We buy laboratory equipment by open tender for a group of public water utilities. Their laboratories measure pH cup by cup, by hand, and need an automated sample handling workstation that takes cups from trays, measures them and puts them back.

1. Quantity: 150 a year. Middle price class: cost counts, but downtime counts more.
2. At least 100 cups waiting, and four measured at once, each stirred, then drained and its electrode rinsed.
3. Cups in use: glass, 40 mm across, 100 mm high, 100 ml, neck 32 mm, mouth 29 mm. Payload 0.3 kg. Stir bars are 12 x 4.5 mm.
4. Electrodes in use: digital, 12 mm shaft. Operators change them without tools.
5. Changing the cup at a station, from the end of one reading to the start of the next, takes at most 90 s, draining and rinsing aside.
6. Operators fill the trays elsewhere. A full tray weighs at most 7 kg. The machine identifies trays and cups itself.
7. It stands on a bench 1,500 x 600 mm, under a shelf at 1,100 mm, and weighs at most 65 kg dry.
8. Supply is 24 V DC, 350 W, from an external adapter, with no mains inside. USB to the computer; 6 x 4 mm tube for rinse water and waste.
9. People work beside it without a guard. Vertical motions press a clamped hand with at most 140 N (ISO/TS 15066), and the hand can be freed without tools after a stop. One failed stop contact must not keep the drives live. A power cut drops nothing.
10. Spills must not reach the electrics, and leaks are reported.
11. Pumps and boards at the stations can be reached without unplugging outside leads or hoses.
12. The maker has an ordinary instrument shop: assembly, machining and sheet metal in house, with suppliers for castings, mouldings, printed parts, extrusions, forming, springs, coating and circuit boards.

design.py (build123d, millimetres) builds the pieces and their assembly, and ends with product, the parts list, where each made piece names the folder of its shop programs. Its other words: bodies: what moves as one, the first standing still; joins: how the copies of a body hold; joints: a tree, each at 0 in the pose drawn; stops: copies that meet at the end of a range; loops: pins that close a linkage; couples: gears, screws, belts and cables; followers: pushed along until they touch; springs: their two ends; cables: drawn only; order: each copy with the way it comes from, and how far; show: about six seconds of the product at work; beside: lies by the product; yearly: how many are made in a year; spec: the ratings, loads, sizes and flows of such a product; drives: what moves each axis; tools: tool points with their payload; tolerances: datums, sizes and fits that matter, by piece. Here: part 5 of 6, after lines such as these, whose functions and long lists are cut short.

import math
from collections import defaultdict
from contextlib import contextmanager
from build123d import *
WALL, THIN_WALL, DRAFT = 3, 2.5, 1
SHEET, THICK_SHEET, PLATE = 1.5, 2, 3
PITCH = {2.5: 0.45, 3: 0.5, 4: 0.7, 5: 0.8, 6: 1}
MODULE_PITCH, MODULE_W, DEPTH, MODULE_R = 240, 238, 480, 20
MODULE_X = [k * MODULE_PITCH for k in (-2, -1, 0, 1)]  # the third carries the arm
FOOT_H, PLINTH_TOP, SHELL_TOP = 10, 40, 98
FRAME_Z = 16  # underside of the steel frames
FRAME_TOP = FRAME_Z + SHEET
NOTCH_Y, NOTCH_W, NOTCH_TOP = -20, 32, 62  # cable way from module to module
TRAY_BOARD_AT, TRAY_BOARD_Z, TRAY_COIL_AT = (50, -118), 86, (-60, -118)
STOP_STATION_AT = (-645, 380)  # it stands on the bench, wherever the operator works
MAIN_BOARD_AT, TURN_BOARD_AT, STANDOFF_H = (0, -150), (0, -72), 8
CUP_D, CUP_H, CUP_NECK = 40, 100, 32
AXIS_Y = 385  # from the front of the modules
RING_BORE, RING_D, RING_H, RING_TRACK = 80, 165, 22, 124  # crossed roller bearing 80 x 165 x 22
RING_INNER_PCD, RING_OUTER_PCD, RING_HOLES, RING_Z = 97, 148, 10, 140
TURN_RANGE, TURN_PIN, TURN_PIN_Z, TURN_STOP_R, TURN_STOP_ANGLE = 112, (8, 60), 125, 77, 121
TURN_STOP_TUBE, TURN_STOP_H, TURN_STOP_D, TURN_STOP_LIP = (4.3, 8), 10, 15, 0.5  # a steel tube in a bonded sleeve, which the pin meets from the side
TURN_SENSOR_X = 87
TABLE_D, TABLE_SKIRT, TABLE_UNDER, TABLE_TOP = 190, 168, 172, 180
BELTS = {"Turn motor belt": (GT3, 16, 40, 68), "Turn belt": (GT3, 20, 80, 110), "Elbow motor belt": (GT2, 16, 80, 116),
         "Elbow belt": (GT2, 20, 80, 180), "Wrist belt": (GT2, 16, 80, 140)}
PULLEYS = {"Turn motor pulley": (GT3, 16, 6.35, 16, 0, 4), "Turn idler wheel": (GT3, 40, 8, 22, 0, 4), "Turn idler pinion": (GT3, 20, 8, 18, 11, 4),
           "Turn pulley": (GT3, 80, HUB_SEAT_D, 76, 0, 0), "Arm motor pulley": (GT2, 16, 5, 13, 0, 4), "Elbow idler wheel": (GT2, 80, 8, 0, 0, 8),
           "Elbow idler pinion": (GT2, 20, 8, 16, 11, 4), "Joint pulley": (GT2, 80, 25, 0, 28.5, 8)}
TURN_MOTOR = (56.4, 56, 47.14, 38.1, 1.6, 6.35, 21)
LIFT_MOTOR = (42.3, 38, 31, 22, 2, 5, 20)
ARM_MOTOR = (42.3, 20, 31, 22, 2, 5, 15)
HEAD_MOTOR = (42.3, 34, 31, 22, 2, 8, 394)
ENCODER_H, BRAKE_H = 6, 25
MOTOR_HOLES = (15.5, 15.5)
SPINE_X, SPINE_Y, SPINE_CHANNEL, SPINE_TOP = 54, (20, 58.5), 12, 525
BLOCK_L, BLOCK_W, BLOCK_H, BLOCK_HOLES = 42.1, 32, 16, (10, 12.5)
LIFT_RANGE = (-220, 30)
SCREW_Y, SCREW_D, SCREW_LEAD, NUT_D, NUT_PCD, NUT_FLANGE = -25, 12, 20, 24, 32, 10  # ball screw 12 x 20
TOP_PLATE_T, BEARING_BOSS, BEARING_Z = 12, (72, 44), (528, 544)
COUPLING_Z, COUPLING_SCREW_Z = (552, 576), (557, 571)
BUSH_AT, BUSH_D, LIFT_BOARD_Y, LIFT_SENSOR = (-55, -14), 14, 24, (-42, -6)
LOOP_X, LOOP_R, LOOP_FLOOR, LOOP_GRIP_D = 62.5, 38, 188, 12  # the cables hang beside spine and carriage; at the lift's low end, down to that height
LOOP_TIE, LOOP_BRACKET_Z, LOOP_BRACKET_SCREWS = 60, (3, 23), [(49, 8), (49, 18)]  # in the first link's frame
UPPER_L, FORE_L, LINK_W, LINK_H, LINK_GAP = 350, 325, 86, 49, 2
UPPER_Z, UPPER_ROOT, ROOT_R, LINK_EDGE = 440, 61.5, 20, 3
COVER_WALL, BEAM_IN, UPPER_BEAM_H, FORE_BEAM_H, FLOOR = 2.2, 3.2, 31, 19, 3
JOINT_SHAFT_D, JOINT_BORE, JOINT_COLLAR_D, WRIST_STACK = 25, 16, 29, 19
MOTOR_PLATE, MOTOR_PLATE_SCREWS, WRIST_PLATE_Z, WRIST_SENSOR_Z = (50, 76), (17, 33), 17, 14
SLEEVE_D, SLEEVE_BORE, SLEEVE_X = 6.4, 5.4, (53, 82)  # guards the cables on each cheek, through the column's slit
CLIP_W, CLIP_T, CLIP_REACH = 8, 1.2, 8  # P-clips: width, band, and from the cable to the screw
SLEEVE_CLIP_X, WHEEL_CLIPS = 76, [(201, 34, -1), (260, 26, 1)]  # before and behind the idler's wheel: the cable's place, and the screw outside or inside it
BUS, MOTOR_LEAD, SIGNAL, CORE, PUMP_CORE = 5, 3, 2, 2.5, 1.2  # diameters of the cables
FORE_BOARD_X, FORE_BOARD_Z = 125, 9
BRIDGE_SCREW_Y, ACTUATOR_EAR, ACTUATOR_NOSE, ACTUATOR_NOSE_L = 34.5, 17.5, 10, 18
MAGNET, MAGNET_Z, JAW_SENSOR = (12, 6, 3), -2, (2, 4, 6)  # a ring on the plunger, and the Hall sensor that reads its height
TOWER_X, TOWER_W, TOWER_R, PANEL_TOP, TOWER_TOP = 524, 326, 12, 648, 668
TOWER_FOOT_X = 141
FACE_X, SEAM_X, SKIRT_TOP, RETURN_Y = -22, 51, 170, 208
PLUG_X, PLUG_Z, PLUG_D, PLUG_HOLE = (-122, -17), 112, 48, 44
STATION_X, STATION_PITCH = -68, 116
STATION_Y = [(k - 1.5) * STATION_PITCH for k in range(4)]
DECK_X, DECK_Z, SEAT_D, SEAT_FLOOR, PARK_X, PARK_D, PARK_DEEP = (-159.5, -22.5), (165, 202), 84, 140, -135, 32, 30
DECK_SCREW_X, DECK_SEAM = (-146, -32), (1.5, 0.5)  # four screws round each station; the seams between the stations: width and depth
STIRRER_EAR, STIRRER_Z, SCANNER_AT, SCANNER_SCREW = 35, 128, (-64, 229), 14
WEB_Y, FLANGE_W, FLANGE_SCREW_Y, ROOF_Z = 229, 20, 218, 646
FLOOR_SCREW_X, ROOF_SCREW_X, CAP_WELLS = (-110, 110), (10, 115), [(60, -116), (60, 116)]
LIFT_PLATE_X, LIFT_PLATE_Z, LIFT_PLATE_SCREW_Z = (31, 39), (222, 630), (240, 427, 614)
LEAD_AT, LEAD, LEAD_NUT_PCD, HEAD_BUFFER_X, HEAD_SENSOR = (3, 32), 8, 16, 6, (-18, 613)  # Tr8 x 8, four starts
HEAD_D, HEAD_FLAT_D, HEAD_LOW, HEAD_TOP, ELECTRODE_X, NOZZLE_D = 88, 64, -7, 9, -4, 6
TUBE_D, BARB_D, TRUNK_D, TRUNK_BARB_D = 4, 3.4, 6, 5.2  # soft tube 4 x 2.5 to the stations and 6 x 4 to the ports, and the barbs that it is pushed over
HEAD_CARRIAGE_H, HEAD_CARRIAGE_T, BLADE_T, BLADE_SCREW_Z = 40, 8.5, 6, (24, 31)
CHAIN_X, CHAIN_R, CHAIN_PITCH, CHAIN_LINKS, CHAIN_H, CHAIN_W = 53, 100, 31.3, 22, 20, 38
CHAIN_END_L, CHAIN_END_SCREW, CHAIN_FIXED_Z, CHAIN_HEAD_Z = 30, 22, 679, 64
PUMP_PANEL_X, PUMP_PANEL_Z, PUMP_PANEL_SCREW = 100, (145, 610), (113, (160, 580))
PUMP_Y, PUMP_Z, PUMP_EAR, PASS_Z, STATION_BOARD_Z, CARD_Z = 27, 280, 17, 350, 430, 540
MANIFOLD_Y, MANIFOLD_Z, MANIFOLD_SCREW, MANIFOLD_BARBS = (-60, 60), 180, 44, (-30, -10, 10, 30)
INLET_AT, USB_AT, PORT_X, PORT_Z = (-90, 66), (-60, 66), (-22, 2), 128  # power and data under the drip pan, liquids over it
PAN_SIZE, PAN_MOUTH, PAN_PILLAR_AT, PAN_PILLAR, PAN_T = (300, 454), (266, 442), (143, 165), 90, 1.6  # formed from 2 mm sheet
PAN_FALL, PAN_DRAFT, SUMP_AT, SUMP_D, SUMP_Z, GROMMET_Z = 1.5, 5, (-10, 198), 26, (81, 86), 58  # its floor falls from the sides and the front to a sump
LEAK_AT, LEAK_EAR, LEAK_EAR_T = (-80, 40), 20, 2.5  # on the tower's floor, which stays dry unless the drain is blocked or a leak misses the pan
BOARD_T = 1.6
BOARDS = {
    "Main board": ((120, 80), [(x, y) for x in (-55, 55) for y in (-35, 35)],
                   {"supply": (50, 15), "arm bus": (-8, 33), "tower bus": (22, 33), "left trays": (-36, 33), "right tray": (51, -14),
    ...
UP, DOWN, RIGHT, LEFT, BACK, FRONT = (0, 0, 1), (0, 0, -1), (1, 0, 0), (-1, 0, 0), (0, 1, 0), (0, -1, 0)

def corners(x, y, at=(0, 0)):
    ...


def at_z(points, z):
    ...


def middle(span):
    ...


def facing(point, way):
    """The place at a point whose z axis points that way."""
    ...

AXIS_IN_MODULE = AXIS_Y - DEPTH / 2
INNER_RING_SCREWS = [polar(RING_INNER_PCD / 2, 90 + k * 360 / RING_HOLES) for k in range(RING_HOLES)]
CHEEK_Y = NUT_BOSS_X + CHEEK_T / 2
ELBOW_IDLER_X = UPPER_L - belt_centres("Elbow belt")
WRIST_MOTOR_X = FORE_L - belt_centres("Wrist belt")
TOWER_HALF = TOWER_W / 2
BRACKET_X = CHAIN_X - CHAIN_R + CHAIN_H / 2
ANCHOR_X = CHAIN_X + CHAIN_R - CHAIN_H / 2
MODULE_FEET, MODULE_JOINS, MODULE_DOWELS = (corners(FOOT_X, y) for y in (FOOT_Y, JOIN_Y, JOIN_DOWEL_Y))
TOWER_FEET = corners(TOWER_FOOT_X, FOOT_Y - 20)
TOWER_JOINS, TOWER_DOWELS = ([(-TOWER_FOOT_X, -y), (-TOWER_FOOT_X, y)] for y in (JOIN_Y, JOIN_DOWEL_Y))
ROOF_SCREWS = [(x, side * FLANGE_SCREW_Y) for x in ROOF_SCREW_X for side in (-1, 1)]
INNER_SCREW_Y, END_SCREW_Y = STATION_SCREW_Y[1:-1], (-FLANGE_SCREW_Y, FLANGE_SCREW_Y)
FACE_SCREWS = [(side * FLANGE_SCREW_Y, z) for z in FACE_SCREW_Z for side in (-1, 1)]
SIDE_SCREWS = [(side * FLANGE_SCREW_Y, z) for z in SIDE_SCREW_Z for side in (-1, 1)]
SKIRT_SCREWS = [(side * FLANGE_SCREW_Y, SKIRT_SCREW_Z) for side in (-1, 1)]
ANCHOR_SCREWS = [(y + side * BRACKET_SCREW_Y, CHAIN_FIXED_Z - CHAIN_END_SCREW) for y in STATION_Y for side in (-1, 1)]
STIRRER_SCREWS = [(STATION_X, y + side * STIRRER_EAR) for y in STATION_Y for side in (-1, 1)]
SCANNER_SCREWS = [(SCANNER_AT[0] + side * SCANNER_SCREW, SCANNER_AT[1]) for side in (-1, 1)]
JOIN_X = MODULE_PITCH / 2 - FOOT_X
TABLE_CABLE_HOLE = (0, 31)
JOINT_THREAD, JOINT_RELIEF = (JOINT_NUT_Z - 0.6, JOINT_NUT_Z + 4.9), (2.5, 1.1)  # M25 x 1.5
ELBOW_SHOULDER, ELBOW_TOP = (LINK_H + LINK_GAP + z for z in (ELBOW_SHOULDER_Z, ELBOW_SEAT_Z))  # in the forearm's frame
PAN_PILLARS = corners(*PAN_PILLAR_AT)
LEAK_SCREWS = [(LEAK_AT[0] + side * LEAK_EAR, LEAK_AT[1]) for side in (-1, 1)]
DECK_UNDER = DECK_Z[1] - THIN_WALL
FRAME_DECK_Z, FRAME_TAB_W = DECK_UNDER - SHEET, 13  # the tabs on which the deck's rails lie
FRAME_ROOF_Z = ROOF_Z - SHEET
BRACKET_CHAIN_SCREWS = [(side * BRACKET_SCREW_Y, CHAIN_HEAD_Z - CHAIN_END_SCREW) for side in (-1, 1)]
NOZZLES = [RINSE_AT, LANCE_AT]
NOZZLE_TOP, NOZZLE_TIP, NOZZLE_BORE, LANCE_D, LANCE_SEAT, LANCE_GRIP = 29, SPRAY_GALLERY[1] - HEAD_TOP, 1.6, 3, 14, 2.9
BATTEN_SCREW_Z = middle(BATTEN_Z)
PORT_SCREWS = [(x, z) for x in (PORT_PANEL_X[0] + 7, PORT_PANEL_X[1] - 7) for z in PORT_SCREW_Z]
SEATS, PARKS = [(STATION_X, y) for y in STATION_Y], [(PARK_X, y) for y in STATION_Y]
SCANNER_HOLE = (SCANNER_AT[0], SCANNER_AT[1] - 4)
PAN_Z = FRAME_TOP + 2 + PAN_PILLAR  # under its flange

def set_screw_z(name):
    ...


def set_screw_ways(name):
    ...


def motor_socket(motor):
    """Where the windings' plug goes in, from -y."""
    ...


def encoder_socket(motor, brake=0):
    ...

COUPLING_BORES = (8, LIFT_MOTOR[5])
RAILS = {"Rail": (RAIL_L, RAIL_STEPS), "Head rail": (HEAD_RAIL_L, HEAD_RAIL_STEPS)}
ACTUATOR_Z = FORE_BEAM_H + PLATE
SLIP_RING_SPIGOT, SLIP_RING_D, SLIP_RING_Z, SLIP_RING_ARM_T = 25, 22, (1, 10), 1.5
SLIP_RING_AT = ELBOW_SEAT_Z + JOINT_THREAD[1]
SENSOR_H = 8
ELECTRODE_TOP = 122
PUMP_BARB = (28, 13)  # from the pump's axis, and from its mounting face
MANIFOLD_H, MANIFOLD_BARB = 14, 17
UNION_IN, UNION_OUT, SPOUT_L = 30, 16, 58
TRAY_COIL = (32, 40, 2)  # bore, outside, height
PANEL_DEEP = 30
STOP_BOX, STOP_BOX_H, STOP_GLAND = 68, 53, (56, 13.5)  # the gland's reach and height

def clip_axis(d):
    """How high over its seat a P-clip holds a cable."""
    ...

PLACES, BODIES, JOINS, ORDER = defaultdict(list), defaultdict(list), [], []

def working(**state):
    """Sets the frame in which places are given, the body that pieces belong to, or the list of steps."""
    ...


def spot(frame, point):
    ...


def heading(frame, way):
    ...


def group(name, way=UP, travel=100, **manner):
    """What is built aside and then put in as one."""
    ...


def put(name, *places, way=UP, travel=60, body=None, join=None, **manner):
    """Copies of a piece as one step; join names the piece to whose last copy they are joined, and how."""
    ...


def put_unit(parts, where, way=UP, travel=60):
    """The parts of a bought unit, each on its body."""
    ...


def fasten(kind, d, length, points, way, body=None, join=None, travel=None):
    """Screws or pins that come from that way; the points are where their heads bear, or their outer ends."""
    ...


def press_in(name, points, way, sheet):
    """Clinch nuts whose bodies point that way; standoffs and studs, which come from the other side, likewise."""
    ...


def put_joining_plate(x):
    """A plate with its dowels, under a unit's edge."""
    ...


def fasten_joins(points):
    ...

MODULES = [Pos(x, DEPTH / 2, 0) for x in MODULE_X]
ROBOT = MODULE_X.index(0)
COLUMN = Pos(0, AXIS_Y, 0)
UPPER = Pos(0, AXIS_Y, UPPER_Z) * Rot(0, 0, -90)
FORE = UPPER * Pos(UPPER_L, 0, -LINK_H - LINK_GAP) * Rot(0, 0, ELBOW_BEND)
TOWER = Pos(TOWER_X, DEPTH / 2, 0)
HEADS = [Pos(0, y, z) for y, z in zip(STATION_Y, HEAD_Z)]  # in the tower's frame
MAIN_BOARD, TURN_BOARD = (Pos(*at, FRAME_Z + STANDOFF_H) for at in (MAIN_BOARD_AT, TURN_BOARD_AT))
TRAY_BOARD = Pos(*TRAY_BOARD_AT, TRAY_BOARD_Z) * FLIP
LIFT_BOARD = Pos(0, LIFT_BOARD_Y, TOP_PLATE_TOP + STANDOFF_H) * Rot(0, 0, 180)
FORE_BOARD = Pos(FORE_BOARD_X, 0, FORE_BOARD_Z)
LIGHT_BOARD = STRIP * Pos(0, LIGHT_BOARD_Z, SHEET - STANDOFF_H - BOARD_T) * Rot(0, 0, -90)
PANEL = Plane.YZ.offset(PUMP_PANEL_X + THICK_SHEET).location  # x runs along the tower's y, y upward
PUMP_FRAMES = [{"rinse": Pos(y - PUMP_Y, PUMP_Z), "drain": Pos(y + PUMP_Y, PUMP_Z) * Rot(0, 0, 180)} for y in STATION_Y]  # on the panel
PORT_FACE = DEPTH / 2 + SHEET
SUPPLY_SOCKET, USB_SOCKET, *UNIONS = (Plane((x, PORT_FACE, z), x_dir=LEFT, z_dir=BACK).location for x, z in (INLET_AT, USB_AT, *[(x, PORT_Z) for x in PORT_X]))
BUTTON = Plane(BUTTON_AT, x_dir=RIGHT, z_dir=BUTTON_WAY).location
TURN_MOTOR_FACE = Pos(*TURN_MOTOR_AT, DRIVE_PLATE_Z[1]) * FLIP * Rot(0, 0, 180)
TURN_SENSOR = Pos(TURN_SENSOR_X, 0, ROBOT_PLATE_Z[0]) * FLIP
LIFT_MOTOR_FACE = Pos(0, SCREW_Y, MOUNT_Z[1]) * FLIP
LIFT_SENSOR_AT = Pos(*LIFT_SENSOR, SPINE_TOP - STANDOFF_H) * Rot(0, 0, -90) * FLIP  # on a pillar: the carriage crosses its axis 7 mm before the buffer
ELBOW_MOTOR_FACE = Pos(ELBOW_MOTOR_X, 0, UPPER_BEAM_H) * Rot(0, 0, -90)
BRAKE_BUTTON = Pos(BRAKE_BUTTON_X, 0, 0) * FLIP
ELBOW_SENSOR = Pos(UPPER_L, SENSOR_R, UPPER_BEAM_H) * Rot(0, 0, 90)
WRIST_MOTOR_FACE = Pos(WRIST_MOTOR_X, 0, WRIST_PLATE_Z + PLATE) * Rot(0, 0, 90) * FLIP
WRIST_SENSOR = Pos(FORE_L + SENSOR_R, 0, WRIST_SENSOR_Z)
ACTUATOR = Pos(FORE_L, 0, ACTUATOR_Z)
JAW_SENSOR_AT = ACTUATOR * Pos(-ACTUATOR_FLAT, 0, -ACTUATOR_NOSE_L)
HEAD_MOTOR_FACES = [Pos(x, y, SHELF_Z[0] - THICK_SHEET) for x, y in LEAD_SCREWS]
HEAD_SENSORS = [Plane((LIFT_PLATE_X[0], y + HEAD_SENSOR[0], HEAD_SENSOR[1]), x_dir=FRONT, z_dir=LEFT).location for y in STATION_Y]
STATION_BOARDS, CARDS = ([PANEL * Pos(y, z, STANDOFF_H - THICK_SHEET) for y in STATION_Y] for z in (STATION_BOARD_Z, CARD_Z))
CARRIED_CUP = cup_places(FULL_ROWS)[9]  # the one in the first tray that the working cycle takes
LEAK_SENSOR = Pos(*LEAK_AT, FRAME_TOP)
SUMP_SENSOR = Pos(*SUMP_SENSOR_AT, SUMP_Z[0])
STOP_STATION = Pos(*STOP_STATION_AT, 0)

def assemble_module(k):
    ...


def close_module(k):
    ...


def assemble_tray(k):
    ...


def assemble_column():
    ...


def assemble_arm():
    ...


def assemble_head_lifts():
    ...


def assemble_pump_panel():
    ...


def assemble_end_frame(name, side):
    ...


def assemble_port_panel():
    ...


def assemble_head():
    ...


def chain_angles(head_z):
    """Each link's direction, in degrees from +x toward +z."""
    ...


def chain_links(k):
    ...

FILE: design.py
def assemble_tower():
    put("Tower floor")
    press_in("Clinch nut M4", at_z(TOWER_FEET + PAN_PILLARS, FRAME_TOP), UP, "Tower floor")
    put("Pan pillar", *at_z(PAN_PILLARS, PAN_Z - PAN_PILLAR), travel=15)
    press_in("Clinch nut M3", at_z(LEAK_SCREWS, FRAME_Z), DOWN, "Tower floor")
    put("Leak sensor", LEAK_SENSOR)
    fasten("Button screw", 3, 6, at_z(LEAK_SCREWS, FRAME_TOP + LEAK_EAR_T), UP)
    with group("drip pan"):
        put("Drip pan")
        put("Drain elbow", (*SUMP_AT, SUMP_Z[0] - PAN_T), way=DOWN, travel=20)
        put("Union nut", (*SUMP_AT, SUMP_Z[0]), travel=15)
        put("Leak sensor", SUMP_SENSOR, travel=40, join=("Drip pan", "weld"))  # PP on PP: hot air and a PP rod fill the holes in its ears
    fasten("Button screw", 4, 8, at_z(PAN_PILLARS, PAN_Z + PAN_T), UP)
    assemble_end_frame("Front frame", -1)
    with group("head lifts", BACK):
        assemble_head_lifts()
    with group("pump panel", BACK):
        assemble_pump_panel()
    assemble_end_frame("Rear frame", 1)
    put("Tower plinth", way=DOWN)
    put("Rubber foot", *at_z(TOWER_FEET, FOOT_H), way=DOWN, travel=15)
    put_joining_plate(-TOWER_FOOT_X - JOIN_X)
    fasten_joins(TOWER_JOINS)
    for side in (-1, 1):
        y, way = side * (WEB_Y + SHEET), (0, side, 0)
        fasten("Button screw", 4, 10, [(middle(LIFT_PLATE_X), y, z) for z in LIFT_PLATE_SCREW_Z], way)
        fasten("Button screw", 4, 8, [(PUMP_PANEL_SCREW[0], y, z) for z in PUMP_PANEL_SCREW[1]], way)
    with group("roof"):
        put("Tower roof")
        press_in("Clinch nut M4", at_z(CAP_WELLS, FRAME_ROOF_Z), DOWN, "Tower roof")
        press_in("Clinch nut M3", [(ANCHOR_X - SHEET, y, z) for y, z in ANCHOR_SCREWS], LEFT, "Tower roof")
        put("Chain anchor", *[Pos(CHAIN_X + CHAIN_R, y, CHAIN_FIXED_Z) * Rot(0, -90, 0) for y in STATION_Y], way=RIGHT)
        fasten("Button screw", 3, 6, [(ANCHOR_X + 2, y, z) for y, z in ANCHOR_SCREWS], RIGHT)
    fasten("Button screw", 4, 8, at_z(ROOF_SCREWS, ROOF_Z), UP)
    with group("lift face", LEFT, 60):
        put("Lift face")
        put("Face batten", way=RIGHT, travel=20)
        fasten("Button screw", 3, 5, [(FACE_X + SHEET, y, BATTEN_SCREW_Z) for y in INNER_SCREW_Y], LEFT)
    with group("wrap", UP, PANEL_TOP):
        put("Tower wrap")
        press_in("Clinch nut M3", [(x, DEPTH / 2 - SHEET, z) for x, z in PORT_SCREWS], FRONT, "Tower wrap")
        put("Wall grommet", facing((-TOWER_HALF, NOTCH_Y, GROMMET_Z), LEFT), way=LEFT, travel=20)
        put("Hole plug", *[facing((x, -DEPTH / 2, PLUG_Z), FRONT) for x in PLUG_X], way=FRONT, travel=20, join=("Tower wrap", "snap"))
    put("Deck seal", travel=20, join=("Tower wrap", "glue"))
    fasten("Button screw", 3, 6, [(-TOWER_HALF, y, z) for y, z in SKIRT_SCREWS], LEFT)
    with group("port panel", BACK, 60):
        assemble_port_panel()
    fasten("Button screw", 3, 6, [(x, PORT_FACE, z) for x, z in PORT_SCREWS], BACK)
    with group("deck", path=[(0, 0, 90), (-160, 0, 0)]):
        put("Station deck")
        put("Stirrer", *at_z(SEATS, STIRRER_Z), way=DOWN)
        fasten("Tapping screw", 2.9, 9.5, at_z(STIRRER_SCREWS, STIRRER_Z - 2), DOWN)
        put("Scanner", (*SCANNER_AT, DECK_Z[1]))
        fasten("Button screw", 3, 8, at_z(SCANNER_SCREWS, DECK_UNDER), DOWN)
        for x, turn in zip(DECK_SCREW_X, (180, 0)):
            with group(f"deck rail {len(PLACES['Deck rail']) + 1}", DOWN), working(frame=TOWER * Pos(x, 0, 0) * Rot(0, 0, turn)):
                put("Deck rail")
                press_in("Clinch nut M4", [(0, y, FRAME_DECK_Z) for y in INNER_SCREW_Y], DOWN, "Deck rail")
        put("Deck screw", *[(x, y, DECK_Z[1]) for x in DECK_SCREW_X for y in INNER_SCREW_Y], travel=11)
    fasten("Button screw", 4, 8, [(FACE_X, y, z) for y, z in FACE_SCREWS], LEFT)
    fasten("Button screw", 3, 6, [(FACE_X, y, BATTEN_SCREW_Z) for y in END_SCREW_Y], LEFT)
    put("Deck screw", *[(x, y, DECK_Z[1]) for x in DECK_SCREW_X for y in END_SCREW_Y], travel=11)
    put("Side cover", way=RIGHT, travel=130)
    fasten("Button screw", 4, 8, [(TOWER_HALF, y, z) for y, z in SIDE_SCREWS], RIGHT)
    put("Tower cap")
    fasten("Button screw", 4, 8, at_z(CAP_WELLS, ROOF_Z + THIN_WALL), UP)
    for k, head in enumerate(HEADS):
        with working(frame=TOWER * head, body=f"head {k + 1}"):
            with group(f"head {k + 1}", LEFT, 100):
                assemble_head()
            fasten("Cap screw", 3, 8, [(BRACKET_X, 0, z) for z in BLADE_SCREW_Z], LEFT)
            put("Chain end", Pos(CHAIN_X - CHAIN_R, 0, CHAIN_HEAD_Z) * Rot(0, 90, 0))
            fasten("Button screw", 3, 5, [(BRACKET_X - 2, y, z) for y, z in BRACKET_CHAIN_SCREWS], LEFT)
            put("Electrode", (STATION_X + ELECTRODE_X, 0, 0), travel=100, join=("Probe head", "rests"))
        for n, link in enumerate(chain_links(k)):
            put("Chain link", link, body=f"link {k + 1}/{n + 1}", in_place="threaded")  # the links come snapped together as one chain


def assemble():
    with working(frame=MODULES[ROBOT]), group(f"module {ROBOT + 1}", UP, 200):
        assemble_module(ROBOT)
    with working(frame=TOWER), group("tower", RIGHT):
        assemble_tower()
    for k, sides in ((3, (-1, 1)), (1, (1,)), (0, (1,))):  # each is set down on its neighbours' plates
        with working(frame=MODULES[k]):
            with group(f"module {k + 1}", UP, 200):
                assemble_module(k)
            fasten_joins([p for p in MODULE_JOINS if math.copysign(1, p[0]) in sides])
    for k, module in enumerate(MODULES):
        with working(frame=module):
            close_module(k)
    put_unit({"Stop button body": None, "Stop button head": None}, STOP_STATION)
    with working(frame=COLUMN, body="column"):
        assemble_column()
    with working(frame=UPPER, body="arm"):
        assemble_arm()
    for k in range(len(MODULES)):
        assemble_tray(k)


assemble()


# ======================================================================== Cables and tubes

CABLES = []
POLES = ((-1, "red plastic"), (1, "black plastic"))
PLUG_H, ON_BARB = BOARD_T + 7, 8  # a tube is pushed so far over its barb
ROBOT_BASE = MODULES[ROBOT]
WIRE_X, PAST_PAN = TOWER_HALF - 29, TOWER_HALF - 7  # where leads run in front of the pump panel, and up past the drip pan
LOOP_LOW = LOOP_FLOOR - LIFT_RANGE[0] / 2  # a loop falls by half the lift's travel


def run(frame, *points, body="frame", radius=None):
    return [(body, Vector(spot(frame, p)), radius) for p in points]


def plug(board_frame, board, socket, rise, body="frame", aside=0):
    """From a board's socket straight out."""
    x, y = BOARDS[board][2][socket]
    return run(board_frame, (x + aside, y, PLUG_H), (x + aside, y, BOARD_T + rise), body=body)


def lead(frame, start, way, length, body="frame"):
    return run(frame, start, Vector(start) + Vector(way) * length, body=body)


def sensor_lead(frame, length, body="frame"):
    return lead(frame, (3, 0, SENSOR_H), UP, length, body)


def lay(d, *runs, finish="black rubber"):
    """A cable from corner to corner, each rounded to three and a half diameters or to the radius that it names, or to what its legs allow."""
    way = [corner for stretch in runs for corner in stretch]
    legs = [b[1] - a[1] for a, b in zip(way, way[1:])]
    wants = [0] + [max(2, (radius or 3.5 * d) * math.tan(math.radians(u.get_angle(v)) / 2)) for (_, _, radius), u, v in zip(way[1:], legs, legs[1:])] + [0]
    fits = [min(1, 0.98 * leg.length / (a + b or 1)) for leg, a, b in zip(legs, wants, wants[1:])]
    through = [(*way[0][:2], legs[0])]
    for k, (body, corner, _) in enumerate(way[1:-1]):
        back, straight = wants[k + 1] * min(fits[k:k + 2]), legs[k].get_angle(legs[k + 1]) < 0.1
        through += [(body, corner, legs[k])] if straight else [(body, corner + leg.normalized() * side * back, leg) for side, leg in zip((-1, 1), legs[k:k + 2])]
    through.append((*way[-1][:2], legs[-1]))
    CABLES.append({"d": d, "finish": finish, "through": [[body, [round(v, 2) for v in p], [round(v, 4) for v in leg.normalized()]] for body, p, leg in through]})


def main_plug(socket, z, aside=0):
    return plug(ROBOT_BASE * MAIN_BOARD, "Main board", socket, z - MAIN_BOARD.position.Z - BOARD_T, aside=aside)


def to_tower(d, socket, lane, *runs, aside=0, finish="black rubber"):
    """From the main board through the modules' notches and the tower's grommet; the lane is (y, z) from the grommet's middle."""
    start = main_plug(socket, GROMMET_Z + lane[1], aside)
    lay(d, start, run(ROBOT_BASE, (start[1][1].X, NOTCH_Y + lane[0], GROMMET_Z + lane[1])),
        run(TOWER, (30 - TOWER_HALF, NOTCH_Y + lane[0], GROMMET_Z + lane[1])), *runs, finish=finish)


def station_plug(k, socket, x=WIRE_X, board="Station board", aside=0):
    where = (CARDS if board == "Measuring card" else STATION_BOARDS)[k]
    return plug(TOWER * where, board, socket, x - where.position.X - BOARD_T, aside=aside)

def wire_supply():
    for side, finish in POLES:
        y, z = NOTCH_Y + 1.4 * side, GROMMET_Z - 7
        end = lead(TOWER * SUPPLY_SOCKET, (0, -3 * side, -PANEL_DEEP), DOWN, 30)
        to_tower(CORE, "supply", (y - NOTCH_Y, z - GROMMET_Z), run(TOWER, (INLET_AT[0] - 2 * side, y, z), (INLET_AT[0] - 2 * side, 130, z)), end[::-1], aside=2 * side, finish=finish)


def wire_modules():
    def tray_plug(k, socket, z):
        return plug(MODULES[k] * TRAY_BOARD, "Tray board", socket, TRAY_BOARD_Z - BOARD_T - z)

    def tray_link(start, k, y, z):
        end = tray_plug(k, "bus in", z)
        lay(MOTOR_LEAD, start, run(MODULES[k], (start[1][1].X - MODULE_X[k], y, z), (end[1][1].X - MODULE_X[k], y, z)), end[::-1])

    lay(MOTOR_LEAD, main_plug("left trays", 64), tray_plug(ROBOT, "bus in", 64)[::-1])
    for k in range(ROBOT, 0, -1):
        tray_link(tray_plug(k, "bus out", 47), k - 1, NOTCH_Y - 10, 47)
    tray_link(main_plug("right tray", 47), ROBOT + 1, NOTCH_Y + 12, 47)
    lay(MOTOR_LEAD, main_plug("button", 50), lead(ROBOT_BASE * BUTTON, (0, 0, -PANEL_DEEP), DOWN, 10)[::-1])
    for module in MODULES:
        start = plug(module * TRAY_BOARD, "Tray board", "coil", 18)
        lay(SIGNAL, start, run(module, (TRAY_COIL_AT[0] + 18, TRAY_COIL_AT[1], start[1][1].Z), (TRAY_COIL_AT[0] + 18, TRAY_COIL_AT[1], SHELL_TOP - WALL - TRAY_COIL[2])))
    start, y = main_plug("stop", 55), DEPTH / 2 + NOTCH_Y + 6
    lay(MOTOR_LEAD, start, run(Location(), (start[1][1].X, y, 55), (STOP_STATION_AT[0] + 20, y, 55), (STOP_STATION_AT[0], y + 40, STOP_GLAND[1])),
        run(STOP_STATION, (0, -STOP_GLAND[0], STOP_GLAND[1])))
    to_tower(MOTOR_LEAD, "usb", (5, -4), run(TOWER, (USB_AT[0], NOTCH_Y + 5, GROMMET_Z - 4)), lead(TOWER * USB_SOCKET, (0, 0, -PANEL_DEEP), DOWN, 50)[::-1])
    to_tower(MOTOR_LEAD, "scanner", (-5, -2), run(TOWER, (-20, NOTCH_Y - 5, GROMMET_Z + 5), (40, NOTCH_Y - 5, GROMMET_Z + 5), (PAST_PAN, 100, GROMMET_Z + 5), (PAST_PAN, 100, 139), (60, 205, 139), (*SCANNER_HOLE, 139), (*SCANNER_HOLE, DECK_Z[1])))
    to_tower(SIGNAL, "leak", (5, 0), run(TOWER, (LEAK_AT[0], NOTCH_Y + 5, GROMMET_Z)), lead(TOWER * LEAK_SENSOR, (0, 0, 8), UP, 30)[::-1])
    to_tower(SIGNAL, "sump", (3, 2), run(TOWER, (60, NOTCH_Y + 3, GROMMET_Z + 2), (PAST_PAN, 80, GROMMET_Z + 2), (PAST_PAN, 80, 118)), lead(TOWER * SUMP_SENSOR, (0, 0, 8), UP, 29)[::-1])
    first = station_plug(0, "bus in", WIRE_X + 8)
    to_tower(BUS, "tower bus", (0, -1), run(TOWER, (60, NOTCH_Y, GROMMET_Z - 1), (PAST_PAN, -110, GROMMET_Z - 1), (PAST_PAN, -110, 150), (WIRE_X + 8, first[1][1].Y - DEPTH / 2, 240)), first[::-1])


def chain_run(k, y, links):
    """Along the middle of a station's chain, through so many links."""
    return run(TOWER, (CHAIN_X + CHAIN_R, STATION_Y[k] + y, PANEL_TOP - 20)) + [
        corner for n, link in enumerate(chain_links(k)[:links]) for corner in run(TOWER * link, (CHAIN_PITCH / 2, y, 0), body=f"link {k + 1}/{n + 1}")]


def wire_station(k):
    y, head, body, behind = STATION_Y[k], TOWER * HEADS[k], f"head {k + 1}", LIFT_PLATE_X[1] + 7
    chain_x, tube = CHAIN_X - CHAIN_R, "#eef0ee plastic"

    def to_board(d, socket, lane, *runs, aside=0, finish="black rubber"):
        at = (y + lane[0] + aside, PASS_Z + lane[1])
        lay(d, *runs, run(TOWER, (behind, *at), (WIRE_X, *at)), station_plug(k, socket, aside=aside)[::-1], finish=finish)

    motor = lead(TOWER * HEAD_MOTOR_FACES[k], motor_socket(HEAD_MOTOR), FRONT, 16)
    to_board(MOTOR_LEAD, "motor", (-5, 0), motor, run(TOWER, (behind, y - 7, motor[0][1].Z)))
    encoder = lead(TOWER * HEAD_MOTOR_FACES[k], encoder_socket(HEAD_MOTOR), FRONT, 17)
    to_board(SIGNAL, "encoder", (-1.5, 0), encoder, run(TOWER, (behind, y - 2, encoder[0][1].Z)))
    to_board(SIGNAL, "home", (-2, 5), sensor_lead(TOWER * HEAD_SENSORS[k], 11), run(TOWER, (12, y - 31, 555), (behind, y - 31, 555)))
    for pole, finish in POLES:
        for socket, side in (("rinse", -1), ("drain", 1)):
            to_board(PUMP_CORE, socket, (2 * side, -5), lead(TOWER * PANEL * PUMP_FRAMES[k][socket], (9 * pole, 0, -45), DOWN, 11), aside=pole, finish=finish)
        to_board(PUMP_CORE, "stirrer", (5, 0), run(TOWER, (STATION_X + 30, y + pole, STIRRER_Z - 8), (behind, y + pole, STIRRER_Z - 8)), aside=pole, finish=finish)
    lay(MOTOR_LEAD, station_plug(k, "card"), station_plug(k, "station", board="Measuring card")[::-1])
    if k:
        lay(BUS, station_plug(k - 1, "bus out", WIRE_X + 4), station_plug(k, "bus in", WIRE_X + 4)[::-1])
    lay(MOTOR_LEAD, station_plug(k, "electrode", CHAIN_X + CHAIN_R, "Measuring card"), chain_run(k, 0, CHAIN_LINKS - 4),
        run(head, (chain_x, 0, ELECTRODE_TOP + 46), (STATION_X + ELECTRODE_X, 0, ELECTRODE_TOP + 20), (STATION_X + ELECTRODE_X, 0, ELECTRODE_TOP), body=body))
    inlet, outlet = ({name: lead(TOWER * PANEL * frame, (0, way[1] * (PUMP_BARB[0] - ON_BARB), PUMP_BARB[1]), way, 22) for name, frame in PUMP_FRAMES[k].items()} for way in (FRONT, BACK))
    for n, (side, to_head, to_manifold) in enumerate(((-1, outlet["rinse"], inlet["rinse"]), (1, inlet["drain"], outlet["drain"]))):
        port, nozzle = MANIFOLD_Y[n] + MANIFOLD_BARBS[k], (STATION_X + NOZZLES[n][0], NOZZLES[n][1])
        lay(TUBE_D, to_head, run(TOWER, (CHAIN_X + CHAIN_R, y + 10 * side, PASS_Z - 15)),
            chain_run(k, 10 * side, CHAIN_LINKS - 2), run(head, (chain_x, 10 * side, 104), (*nozzle, 84), (*nozzle, HEAD_TOP + NOZZLE_TOP - ON_BARB), body=body), finish=tube)
        lay(TUBE_D, to_manifold, lead(TOWER * PANEL, (port, MANIFOLD_Z + MANIFOLD_BARB - ON_BARB, MANIFOLD_H / 2), BACK, 22 + 4 * k)[::-1], finish=tube)


def wire_ports():
    """Rinse water in, and waste out."""
    for n, (y, union) in enumerate(zip(MANIFOLD_Y, UNIONS)):
        start, end = (lead(TOWER * frame, point, way, length) for frame, point, way, length in
                      ((PANEL, (y, MANIFOLD_Z - MANIFOLD_BARB + ON_BARB, MANIFOLD_H / 2), FRONT, MANIFOLD_Z - MANIFOLD_BARB + ON_BARB - PORT_Z), (union, (0, 0, ON_BARB - UNION_IN), DOWN, 36 - 8 * n)))
        lay(TRUNK_D, start, run(TOWER, (70 + 15 * n, end[1][1].Y - DEPTH / 2, PORT_Z)), end[::-1], finish="#eef0ee plastic")


def wire_turn_drive():
    def socket(name, z):
        return plug(ROBOT_BASE * TURN_BOARD, "Drive board", name, z - TURN_BOARD.position.Z - BOARD_T)

    face = COLUMN * TURN_MOTOR_FACE
    lay(BUS, main_plug("arm bus", 52), socket("bus in", 52)[::-1])
    for d, name, start, out, z in ((MOTOR_LEAD, "motor a", motor_socket(TURN_MOTOR), 12, 64), (SIGNAL, "encoder a", encoder_socket(TURN_MOTOR), 30, 69)):
        first = lead(face, start, FRONT, out)
        lay(d, first, run(Location(), (first[1][1].X, first[1][1].Y, z)), socket(name, z)[::-1])
    lay(SIGNAL, sensor_lead(COLUMN * TURN_SENSOR, 92), run(ROBOT_BASE, (TURN_SENSOR_X, 0, 30), (60, -45, 64)), socket("home a", 64)[::-1])
    lay(BUS, socket("bus out", 52), run(ROBOT_BASE, (-80, 10, 45), (-80, AXIS_IN_MODULE, 45)), run(COLUMN, (0, 0, 45)),
        run(COLUMN, (0, 0, RING_Z - 22), (*TABLE_CABLE_HOLE, RING_Z + 10), (*TABLE_CABLE_HOLE, TABLE_TOP + 30), (0, 52, TABLE_TOP + 80), (0, 52, 578), body="column"),
        lift_plug("bus in", 578)[::-1])


def lift_plug(name, z):
    return plug(COLUMN * LIFT_BOARD, "Drive board", name, z - LIFT_BOARD.position.Z - BOARD_T, "column")


def over_top_plate(socket, z, hole):
    """From the lift's board past the motor, to a place over the top plate."""
    start = lift_plug(socket, z)
    past = run(COLUMN, (math.copysign(BEARING_BOSS[0] / 2, hole[0]), start[1][1].Y - AXIS_Y, z), body="column") if hole[1] < 0 and abs(start[1][1].X) < BEARING_BOSS[1] / 2 else []
    return start + past + run(COLUMN, (*hole, z), body="column")


def to_arm(d, socket, z, side, aside, *runs):
    """Through a grip, down in a loop between the spine and the cover, up to a cable bracket, and through the sleeve on a cheek into the first link.
    aside: the cable's place in its bundle, toward the cover and outward from the loop."""
    (out, wide), lane = aside, UPPER_BEAM_H + clip_axis(SLEEVE_D)
    x, tie, r = side * (LOOP_X + out), side * (LOOP_TIE + out), LOOP_R + wide
    lay(d, over_top_plate(socket, z, (x, r)), run(COLUMN, (x, r, LOOP_LOW - wide), (x, -r, LOOP_LOW - wide), body="column", radius=r),
        run(COLUMN, (tie, -r, UPPER_Z + middle(LOOP_BRACKET_Z)), (tie, -r, UPPER_Z + lane + out), body="arm"),
        run(UPPER, (r, side * (CHEEK_Y + wide), lane + out), (SLEEVE_X[1] + 7, side * (CHEEK_Y + wide), lane + out), body="arm"), *runs)


def wire_arm():
    def fore_plug(name, z):
        return plug(FORE * FORE_BOARD, "Drive board", name, z - FORE_BOARD_Z - BOARD_T, "forearm")[::-1]

    def upper(*points):
        return run(UPPER, *points, body="arm")

    def fore(*points):
        return run(FORE, *points, body="forearm")

    def past_wheel(d, side):
        """Over the motor's plate, and through both clips, which hold it on the beam, under and outside the idler's wheel and the motor's belt."""
        (x0, y0, _), (x1, y1, _) = WHEEL_CLIPS
        over, low, between = UPPER_BEAM_H + PLATE + d / 2 + 0.5, UPPER_BEAM_H + clip_axis(d), middle((MOTOR_HOLES[1], MOTOR_PLATE_SCREWS[1]))
        return upper(*[(x, side * y, z) for x, y, z in ((112, between, over), (x0 - 33, between, over), (x0 - 17, y0 - 2, over), (x0 - 8, y0, low),
                                                        (ELBOW_IDLER_X + 12, y0, low), (x1 - 8, y1, low), (x1 + 11, y1, low))])

    face = COLUMN * LIFT_MOTOR_FACE
    for d, name, start in ((MOTOR_LEAD, "motor a", motor_socket(LIFT_MOTOR)), (SIGNAL, "encoder a", encoder_socket(LIFT_MOTOR, BRAKE_H)),
                           (SIGNAL, "brake", (0, 0.5 - LIFT_MOTOR[0] / 2, -LIFT_MOTOR[1] - BRAKE_H / 2))):
        lay(d, lead(face, start, FRONT, 25, "column"), lift_plug(name, 590)[::-1])
    hole, end = (BUSH_AT[0], BUSH_AT[1] + 1.2), sensor_lead(COLUMN * LIFT_SENSOR_AT, 8, "column")
    lay(SIGNAL, over_top_plate("home a", 582, hole), run(COLUMN, (*hole, end[1][1].Z), body="column"), end[::-1])
    hole, feed = (BUSH_AT[0], BUSH_AT[1] - 1.2), lead(COLUMN * LIGHT_BOARD, (BOARDS["Light board"][2]["feed"][0], -3, BOARD_T + 1.7), FRONT, 12, "column")
    lay(SIGNAL, over_top_plate("light", 564, hole), run(COLUMN, (*hole, SPINE_TOP - 7), (feed[1][1].X, feed[1][1].Y - AXIS_Y, SPINE_TOP - 7), body="column"), feed[::-1])
    face, top = UPPER * ELBOW_MOTOR_FACE, UPPER_BEAM_H
    to_arm(MOTOR_LEAD, "motor b", 576, -1, (-1, 0), upper((100, -3, top + 4)), lead(face, motor_socket(ARM_MOTOR), FRONT, 24, "arm")[::-1])
    to_arm(SIGNAL, "encoder b", 571, -1, (1.3, -1), upper((92, -14, top + 8), (97, 0, top + 8)), lead(face, encoder_socket(ARM_MOTOR), FRONT, 43, "arm")[::-1])
    # The brake button's lead is a thin pair, which still fits into the sleeve
    to_arm(1.2, "release", 562, -1, (0, -2.05), upper((86, -12, top + 6)), lead(UPPER * BRAKE_BUTTON, (0, 0, -PANEL_DEEP), DOWN, 7, "arm")[::-1])
    to_arm(SIGNAL, "home b", 567, -1, (1.3, 1), past_wheel(SIGNAL, -1), upper((UPPER_L - 64, -12, top + 14), (UPPER_L - 35, 27, top + 14)),
           sensor_lead(UPPER * ELBOW_SENSOR, 6, "arm")[::-1])
    z = SLIP_RING_AT + middle(SLIP_RING_Z)
    to_arm(BUS, "bus out", 576, 1, (0, 0), past_wheel(BUS, 1), upper((UPPER_L - 45, 0, z), (UPPER_L - SLIP_RING_D / 2, 0, z)))
    lay(BUS, fore((0, 0, LINK_H + LINK_GAP + SLIP_RING_AT - SLIP_RING_SPIGOT), (0, 0, 6.5), (36, 0, 6.5), (52, -12, 38)), fore_plug("bus in", 38))
    face = FORE * WRIST_MOTOR_FACE
    lay(MOTOR_LEAD, lead(face, motor_socket(ARM_MOTOR), FRONT, 20, "forearm"), fore_plug("motor a", 38))
    lay(SIGNAL, lead(face, encoder_socket(ARM_MOTOR), FRONT, 20, "forearm"), fore_plug("encoder a", 43))
    lay(SIGNAL, sensor_lead(FORE * WRIST_SENSOR, 11, "forearm"), fore((FORE_L + 10, -26, 33), (WRIST_MOTOR_X - 40, -26, 33)), fore_plug("home a", 33))
    lay(MOTOR_LEAD, lead(FORE * ACTUATOR, (-16, 0, 17), LEFT, 14, "forearm"), fore((WRIST_MOTOR_X + 32, 25.5, 39), (WRIST_MOTOR_X - 40, 25.5, 39)), fore_plug("motor b", 39))
    start = lead(FORE * JAW_SENSOR_AT, (-JAW_SENSOR[0] / 2, 0, JAW_SENSOR[2]), UP, ACTUATOR_NOSE_L - JAW_SENSOR[2] - PLATE / 2, "forearm")
    lay(1.5, start, fore((FORE_L - 22, 0, ACTUATOR_Z - PLATE / 2), (WRIST_MOTOR_X + 34, 26, 33), (WRIST_MOTOR_X - 40, 26, 33)), fore_plug("home b", 33))


wire_supply()
wire_modules()
for station in range(len(STATION_Y)):
    wire_station(station)
wire_ports()
wire_turn_drive()
wire_arm()


# ======================================================================== Materials and bought parts

WHITE, BLUE, NAVY, BEIGE = "#f1f2f4", "#2f3a96", "#1c2142", "#c9bfa8"
ALUMINIUM, EXTRUDED, SHEET_ALUMINIUM = "aluminium 6061-T6", "aluminium 6063-T6", "aluminium 5052-H32"
MADE = {
    ("ABS", f"{WHITE} plastic"): ["Base shell", "Robot shell", "Turn cover", "Tray top", "Half tray top", "Column cap", "Tower cap"],
    ("ABS", f"{BLUE} plastic"): ["Plinth", "Tower plinth", "Tray bottom", "Half tray bottom"],
    ("PC-ABS", f"{WHITE} plastic"): ["Upper arm cover", "Elbow cap", "Forearm cover"],
    ("PP", f"{WHITE} plastic"): ["Station deck", "Drip pan"],
    ("acetal (POM)", f"{WHITE} plastic"): ["Probe head", "Spray ring"],
    ("acetal (POM)", f"{BEIGE} plastic"): ["Nozzle"],
    ("acrylic", "#e8641e plastic"): ["Emblem window"],
    ("acrylic", "#58b49a plastic"): ["Light lens"],
    ("rubber NBR", "black rubber"): ["Finger pad"],
    ("galvanised steel DX51D", "zinc steel"): ["Base frame", "Joining plate", "Tower floor", "Front frame", "Rear frame", "Tower roof", "Motor shelf", "Top shelf", "Cable bracket",
                                               "Deck rail", "Face batten"],
    ("stainless steel 303", "stainless steel"): ["Turn idler shaft", "Elbow idler shaft", "Elbow shaft", "Wrist shaft", "Elbow spacer", "Wrist spacer"],
    ("brass C360", "brass"): ["Plunger"],
    (ALUMINIUM, "#b9bcc0 paint"): ["Slider"],
    ("stainless steel 304", "stainless steel"): ["Gripper plate", "Elbow stop", "Head bracket", "Gripper spring"],
    ("PTFE", "#eef0ee plastic"): ["Suction lance"],
    (ALUMINIUM, "aluminium"): ["Post", "Robot plate", "Hub", "Drive plate", "Idler block", "Carriage", "Cheek", "Top plate", "Motor mount", "Upper arm beam", "Forearm beam", "Lift plate",
                               "Elbow housing"],
    (ALUMINIUM, f"{WHITE} paint"): ["Turntable", "Wrist housing"],
    (ALUMINIUM, "black aluminium"): ["Gripper body"],
    (ALUMINIUM, "grey aluminium"): ["Finger"],
    (EXTRUDED, "aluminium"): ["Spine", "Head carriage"],
    (SHEET_ALUMINIUM, "aluminium"): ["Motor plate", "Actuator bridge", "Pump panel"],
    (SHEET_ALUMINIUM, f"{WHITE} paint"): ["Column front", "Column back", "Tower wrap", "Side cover", "Lift face", "Port panel"],
    (SHEET_ALUMINIUM, "#8b9492 paint"): ["Slot strip"],
    ("FR4", "green plastic"): list(BOARDS),
}
STANDARDS = {"Cap screw": "ISO4762", "Button screw": "ISO7380", "Set screw": "ISO4026", "Tapping screw": "TAPPING", "Dowel": "ISO2338", "Clinch nut": "CLINCH",
             "Thin nut": "ISO4035"}


def thread(d, start, end, male=False, pitch=None):
    return {"male": male, "d": d, "pitch": pitch or PITCH[d], "from": list(start), "to": list(end)}


def tapped(d, points, z0, z1):
    return [thread(d, (x, y, z0), (x, y, z1)) for x, y in points]


def bought(name, material, finish, grams, threads=None, **more):
    return {"bought": name, "material": material, "finish": finish, "grams": grams, **({"threads": threads} if threads else {}), **more}


def motor_parts(case, rotor, name, grams, threads=True):
    return {case: bought(name, "steel", "black steel", round(0.75 * grams), tapped(3, corners(*MOTOR_HOLES), 0, -4.5) if threads else None),
            rotor: bought(name, "steel", "steel", round(0.25 * grams))}


SLEWING_RING = "crossed roller bearing with bolt holes, 80 x 165 x 22, static 50.9 kN"
PROFILE_RAIL = "profile rail and carriage miniature 15, standard, {} long, 4.61 kN"
BALL_SCREW = f"ball screw {SCREW_D} x {SCREW_LEAD}, 388 long, with flanged nut"
LEAD_MOTOR = f"lead screw stepper motor 17 x 34, 0.22 N m, Tr8 x {LEAD}, {HEAD_MOTOR[6]} long, 115 N, 1.3 A, with encoder"
LINEAR_ACTUATOR = "captive linear stepper actuator 26 mm, 12 mm stroke, 50 N, 0.4 A"
ENCODER = "with incremental magnetic encoder (5 V, A and B open collector)"
ELBOW_BEARING = "deep groove ball bearing 6905, 25 x 42 x 9, static 4.55 kN"
SLIP_RING_UNIT = "shaft-end slip ring 22 mm with torque arm, spigot 16, 12 ways of 2 A"
ANGULAR_BEARING = "angular contact ball bearing 7000, 10 x 26 x 8"
STOP_BUTTON = "emergency stop switch in a box with cable gland, 40 mm head, twist release, 2 NC"
CHAIN = "cable chain 20 x 38, R100"
BUFFER_BUSH = f"buffer bush {TURN_STOP_D} x {TURN_STOP_H}, polyurethane of 90 Shore A bonded to a steel tube {TURN_STOP_TUBE[1]} x {TURN_STOP_TUBE[0]}"
FOOT = bought("rubber foot with stud 15 x 10, M4 x 10, 9 kg", "rubber", "black rubber", 3.9, [thread(4, (0, 0, 0), (0, 0, 10), True)])
BARREL = [thread(16, (0, 0, -0.5), (0, 0, -11), True, 1)]
BOUGHT = {
    "Rubber foot": FOOT, "Rubber buffer": FOOT,
    "Turn stop tube": bought(BUFFER_BUSH, "steel", "zinc steel", 2.8), "Turn stop sleeve": bought(BUFFER_BUSH, "rubber", "black rubber", 1.4),
    "Clinch standoff": {"bought": f"STANDOFF M3x{STANDOFF_H}"}, "Brass insert": {"bought": "INSERT M3x5"},
    **{f"Bearing {kind} {ring} ring": {"bought": f"BEARING {kind}"} for kind in ("698", "6805") for ring in ("inner", "outer")},
    "Bearing 7000 inner ring": bought(ANGULAR_BEARING, "steel", "steel", 7), "Bearing 7000 outer ring": bought(ANGULAR_BEARING, "steel", "steel", 12),
    "Bearing 6905 inner ring": bought(ELBOW_BEARING, "steel", "steel", 16), "Bearing 6905 outer ring": bought(ELBOW_BEARING, "steel", "steel", 26),
    "Slewing outer ring": bought(SLEWING_RING, "steel", "steel", 1479),
    "Slewing inner ring": bought(SLEWING_RING, "steel", "steel", 1121, tapped(5, INNER_RING_SCREWS, 0, RING_H)),
    "Hanger": bought("brass pillar M5 x 70, male-female", "brass", "brass", 33, [thread(5, (0, 0, 0), (0, 0, -10), True), *tapped(5, [(0, 0)], 70, 60)]),
    "Pan pillar": bought(f"brass pillar M4 x {PAN_PILLAR}, male-female", "brass", "nickel", 32, [thread(4, (0, 0, 0), (0, 0, -6), True), *tapped(4, [(0, 0)], PAN_PILLAR, PAN_PILLAR - 8)]),
    "Pull dowel 5x12": bought("pull dowel 5 m6 x 12 with M3 thread, hardened steel, DIN 7979", "steel", "steel", 1.5),
    "Board pillar": bought("brass pillar M3 x 8, male-female", "brass", "brass", 1.8,
                           [thread(3, (0, 0, 0), (0, 0, -6), True), *tapped(3, [(0, 0)], STANDOFF_H, STANDOFF_H - 6)]),
    **{f"Stop pin {d}x{length}": bought(f"hardened dowel pin {d} m6 x {length}, steel, ISO 8734", "steel", "steel", round(0.00617 * d * d * length, 1))
       for d, length in (TURN_PIN, (3, 10))},
    "Lock nut": bought("hex lock nut M25x1.5, 30 across flats, 3.5 high", "steel", "zinc steel", 8, [thread(25, (0, 0, 0), (0, 0, 3.5), pitch=1.5)]),
    "Panel nut": bought("panel nut M16x1, 18 across flats, 3 high", "brass", "nickel", 2, [thread(16, (0, 0, 0), (0, 0, 3), pitch=1)]),
    "Union nut": bought("panel nut M8x1, 12 across flats, 4 high", "PP", "white plastic", 0.3, [thread(8, (0, 0, 0), (0, 0, 4), pitch=1)]),
    **motor_parts("Turn motor", "Turn motor rotor", f"stepper motor NEMA 23 x 56, 1.2 N m, 2 A, {ENCODER}", 720, False),
    **motor_parts("Lift motor", "Lift motor rotor", f"stepper motor NEMA 17 x 38, 0.32 N m, 1.7 A, {ENCODER} and 24 V spring brake of 0.25 N m", 480),
    **motor_parts("Arm motor", "Arm motor rotor", f"stepper motor NEMA 17 x 20, 0.14 N m, 1 A, {ENCODER}", 160),
    **motor_parts("Head motor", "Lead screw", LEAD_MOTOR, 385),
    "Lead nut": bought(LEAD_MOTOR, "brass", "brass", 12),
    "Flanged bush": bought("flanged plastic bush 8 x 10 x 5.5", "acetal", "black plastic", 0.4),
    "Gripper actuator": bought(LINEAR_ACTUATOR, "steel", "steel", 45),
    "Gripper actuator screw": bought(LINEAR_ACTUATOR, "stainless steel", "steel", 5),
    "Plunger magnet": bought("ring magnet 12 x 6 x 3, magnetised along, neodymium", "neodymium", "nickel", 1.9),
    "Jaw sensor": bought("linear Hall sensor 5 V, open-drain PWM output, potted, with lead", "PA6", "black plastic", 0.3),
    "Slip ring stator": bought(SLIP_RING_UNIT, "PA6-GF30", "black plastic", 7), "Slip ring rotor": bought(SLIP_RING_UNIT, "PA6-GF30", "black plastic", 8),
    "Ball screw": bought(BALL_SCREW, "steel", "steel", 310, [thread(10, (0, 0, BEARING_Z[1] - 1), (0, 0, COUPLING_Z[0] - 1), True, 1)]),
    "Ball nut": bought(BALL_SCREW, "steel", "steel", 130),
    "Coupling": bought("shaft coupling 20 x 24, bores 5 and 8", "aluminium", "aluminium", 16,
                       [thread(4, (0, -bore / 2, z), (0, -10, z)) for bore, z in zip(COUPLING_BORES, COUPLING_SCREW_Z)]),
    **{name: bought(PROFILE_RAIL.format(length), "steel", "steel", round(1.06 * length)) for name, (length, _) in RAILS.items()},
    **{f"{name} block": bought(PROFILE_RAIL.format(length), "steel", "steel", 59, tapped(3, corners(*BLOCK_HOLES), BLOCK_H, BLOCK_H - 4)) for name, (length, _) in RAILS.items()},
    # The pulleys come bored, tapped and drilled to order.
    **{name: bought(f"flanged timing pulley {form['name']} x {form['width']}, {teeth} teeth, bore {bore}", "aluminium 6061", "aluminium", grams,
                    [thread(3, *[(r * x, r * y, set_screw_z(name)) for r in (bore / 2, bore / 2 + screw)]) for x, y, _ in set_screw_ways(name)])
       for (name, (form, teeth, bore, _, _, screw)), grams in zip(PULLEYS.items(), (7, 40, 10, 98, 2.4, 45, 3.4, 35))},
    **{name: bought(f"timing belt {form['name']}, round-tooth {form['pitch']} mm, {form['width']} wide, endless, {teeth * form['pitch']} long, {teeth} teeth", "rubber", "black rubber",
                    round(teeth * form["pitch"] ** 2 * form["width"] / 1500, 1), flexible=True) for name, (form, _, _, teeth) in BELTS.items()},
    "Home sensor": bought("reflective optical sensor 5 V, 4 mm range", "PC", "black plastic", 2),
    "Chain link": bought(f"{CHAIN}, link", "PA6-GF30", f"{NAVY} plastic", 7), "Chain anchor": bought(f"{CHAIN}, fixed bracket", "PA6-GF30", f"{NAVY} plastic", 5),
    "Chain end": bought(f"{CHAIN}, moving bracket", "PA6-GF30", f"{NAVY} plastic", 5),
    "Electrode": bought("digital pH combination electrode, 12 mm shaft with a stop sleeve that sets its depth, with temperature sensor, and with amplifier, converter and plug in its head, I2C, 3.3 V", "PPS", f"{BEIGE} plastic", 45),
    "Cup": bought("glass sample vial 40 x 100, 100 ml", "glass", "clear", 50, prop=True),
    "Pump": bought("peristaltic pump 24 V 5 W, 100 ml/min, barbs for tube 4 x 2.5", "PC", "grey plastic", 110),
    "Manifold": bought("barbed manifold, four tubes 4 x 2.5 to one 6 x 4", "PP", "white plastic", 12),
    "Bulkhead union": bought("barbed bulkhead union M8x1, for tube 6 x 4", "PP", "white plastic", 1.8, [thread(8, (0, 0, 0), (0, 0, -18), True, 1)]),
    "Drain elbow": bought("tank elbow M8x1 with sealing face and long tail for 8 mm hose", "PP", "white plastic", 3.5, [thread(8, (0, 0, 0), (0, 0, PAN_T + 4.5), True, 1)]),
    "Stirrer": bought("magnetic stirrer drive 24 V 3 W, 60 mm, for bars of 12 x 4.5", "PP", "grey plastic", 130),  # such a bar is put in with the sample, and turns 2.5 mm clear of the lance
    "Scanner": bought("fixed barcode imager 5 V 1 W", "ABS", "#39456e plastic", 40, tapped(3, [(-SCANNER_SCREW, 0), (SCANNER_SCREW, 0)], 0, 7)),
    "Leak sensor": bought("optical leak sensor 5 V", "PP", "black plastic", 5),
    "Tray tag": bought("RFID disc tag 20 mm, 125 kHz", "PVC", "white plastic", 0.5),
    "Tray coil": bought("RFID air coil 40 x 32 x 2, 680 uH, 125 kHz, self-bonded, with lead", "copper", "copper", 4),
    "Supply socket": bought("DC panel socket M16x1, 24 V, 4 pins of 7.5 A", "PA6", "black plastic", 10, BARREL),
    **{name: bought("momentary push button M16, stainless, 2 NO, 3 A, 24 V", "stainless steel", "stainless steel", 14, BARREL) for name in ("Power button", "Brake button")},
    "USB socket": bought("USB type B panel socket, M16x1", "PA6", "black plastic", 8, BARREL),
    "Stop button body": bought(STOP_BUTTON, "ABS", "yellow plastic", 135), "Stop button head": bought(STOP_BUTTON, "PA6", "red plastic", 14),
    "Panel grommet": bought("push-in rubber grommet 25 x 19, for 2 mm sheet", "rubber", "black rubber", 3, flexible=True),
    "Wall grommet": bought("push-in rubber grommet 25 x 19, for 1.5 mm sheet", "rubber", "black rubber", 3, flexible=True),
    "Cable bush 5": bought("slit rubber strain-relief bush for a 14 mm hole, grips 5 mm", "rubber", "black rubber", 2, flexible=True),
    "Loop grip": bought("slit rubber strain-relief grommet for a 12 mm notch, grips 5 mm", "rubber", "black rubber", 2, flexible=True),
    "Cable tie": bought("cable tie 2.5 x 100, nylon, 80 N", "PA6", "black plastic", 0.2, flexible=True),
    "Cable sleeve": bought(f"slit nylon sleeve {SLEEVE_D} x {SLEEVE_BORE}, cut to length", "PA6", "black plastic", 0.3, flexible=True),
    **{f"Cable clip {d}": bought(f"nylon P-clip for {d} mm, {CLIP_W} wide, for an M3 screw", "PA6", "black plastic", 0.4) for d in (SLEEVE_D, BUS, SIGNAL)},
    "Deck seal": bought("self-adhesive EPDM edge seal, L section 4 x 6, by the metre", "rubber EPDM", f"{WHITE} rubber", 13, flexible=True),
    "Deck screw": {"bought": "ISO7380 M4x8", "material": "stainless steel 304", "finish": "stainless steel"},
    "Hole plug": bought("hole plug 44 mm, flat head 48, panel 0.8 to 3.2", "PA6", f"{WHITE} plastic", 4),
}
PIECES = {**{name: {"folder": name.lower().replace(" ", "_"), "material": material, "finish": finish} for (material, finish), names in MADE.items() for name in names}, **BOUGHT}
for shaft, bearing_top in (("Elbow shaft", ELBOW_TOP), ("Wrist shaft", FLOOR)):
    PIECES[shaft]["threads"] = [thread(JOINT_SHAFT_D, *[(0, 0, bearing_top + z) for z in JOINT_THREAD], True, 1.5)]
PIECES.update({name: {"bought": f"{STANDARDS[name.rpartition(' ')[0]]} {name.rpartition(' ')[2]}"} for name in PLACES if name not in PIECES})


# ======================================================================== Axes
# Every screw, set screw and lock nut on the turn drive, the column, the arm and the heads' lifts
# goes in with medium thread locker, which the joins leave out

def joint(name, kind, on, moves, frame, at, axis=UP, span=None, **more):
    return {"name": name, "type": kind, "on": on, "moves": moves, "at": spot(frame, at), "axis": heading(frame, axis), **({"range": list(span)} if span else {}), **more}


def spindle(name, on, frame, at):
    """A shaft that turns all round about a vertical axis."""
    return joint(name, "hinge", on, name, frame, at)


def belt_stage(follows, drive, small, large, name):
    return {"follows": follows, "drive": drive, "between": [small, large], "belt": f"{name}-1"}


def chain_bends(head_z):
    angles = chain_angles(head_z)
    return [b - a for a, b in zip([90] + angles, angles)]


CHAIN_PLAY = (-15, 30)  # of links without their inner stops
STATIONS = range(1, len(STATION_Y) + 1)
CUP_START, CUP_END = Vector(spot(MODULES[0], CARRIED_CUP)), Vector(spot(TOWER, SEATS[0]))
CUP_ACROSS = (CUP_END - CUP_START).cross(Vector(UP)).normalized()
CUP_PIVOT = (CUP_START + CUP_END) / 2 + CUP_ACROSS * (COLUMN.position - (CUP_START + CUP_END) / 2).dot(CUP_ACROSS)  # as far from tray as from station, near the column
CUP_SWING = (CUP_START - CUP_PIVOT).get_angle(CUP_END - CUP_PIVOT)
CUP_RISE, CUP_AWAY = CUP_H + 15, 850  # carried 15 mm over the standing cups, which is 13.5 over the deck and leaves 13.5 under a raised lance; and taken right out
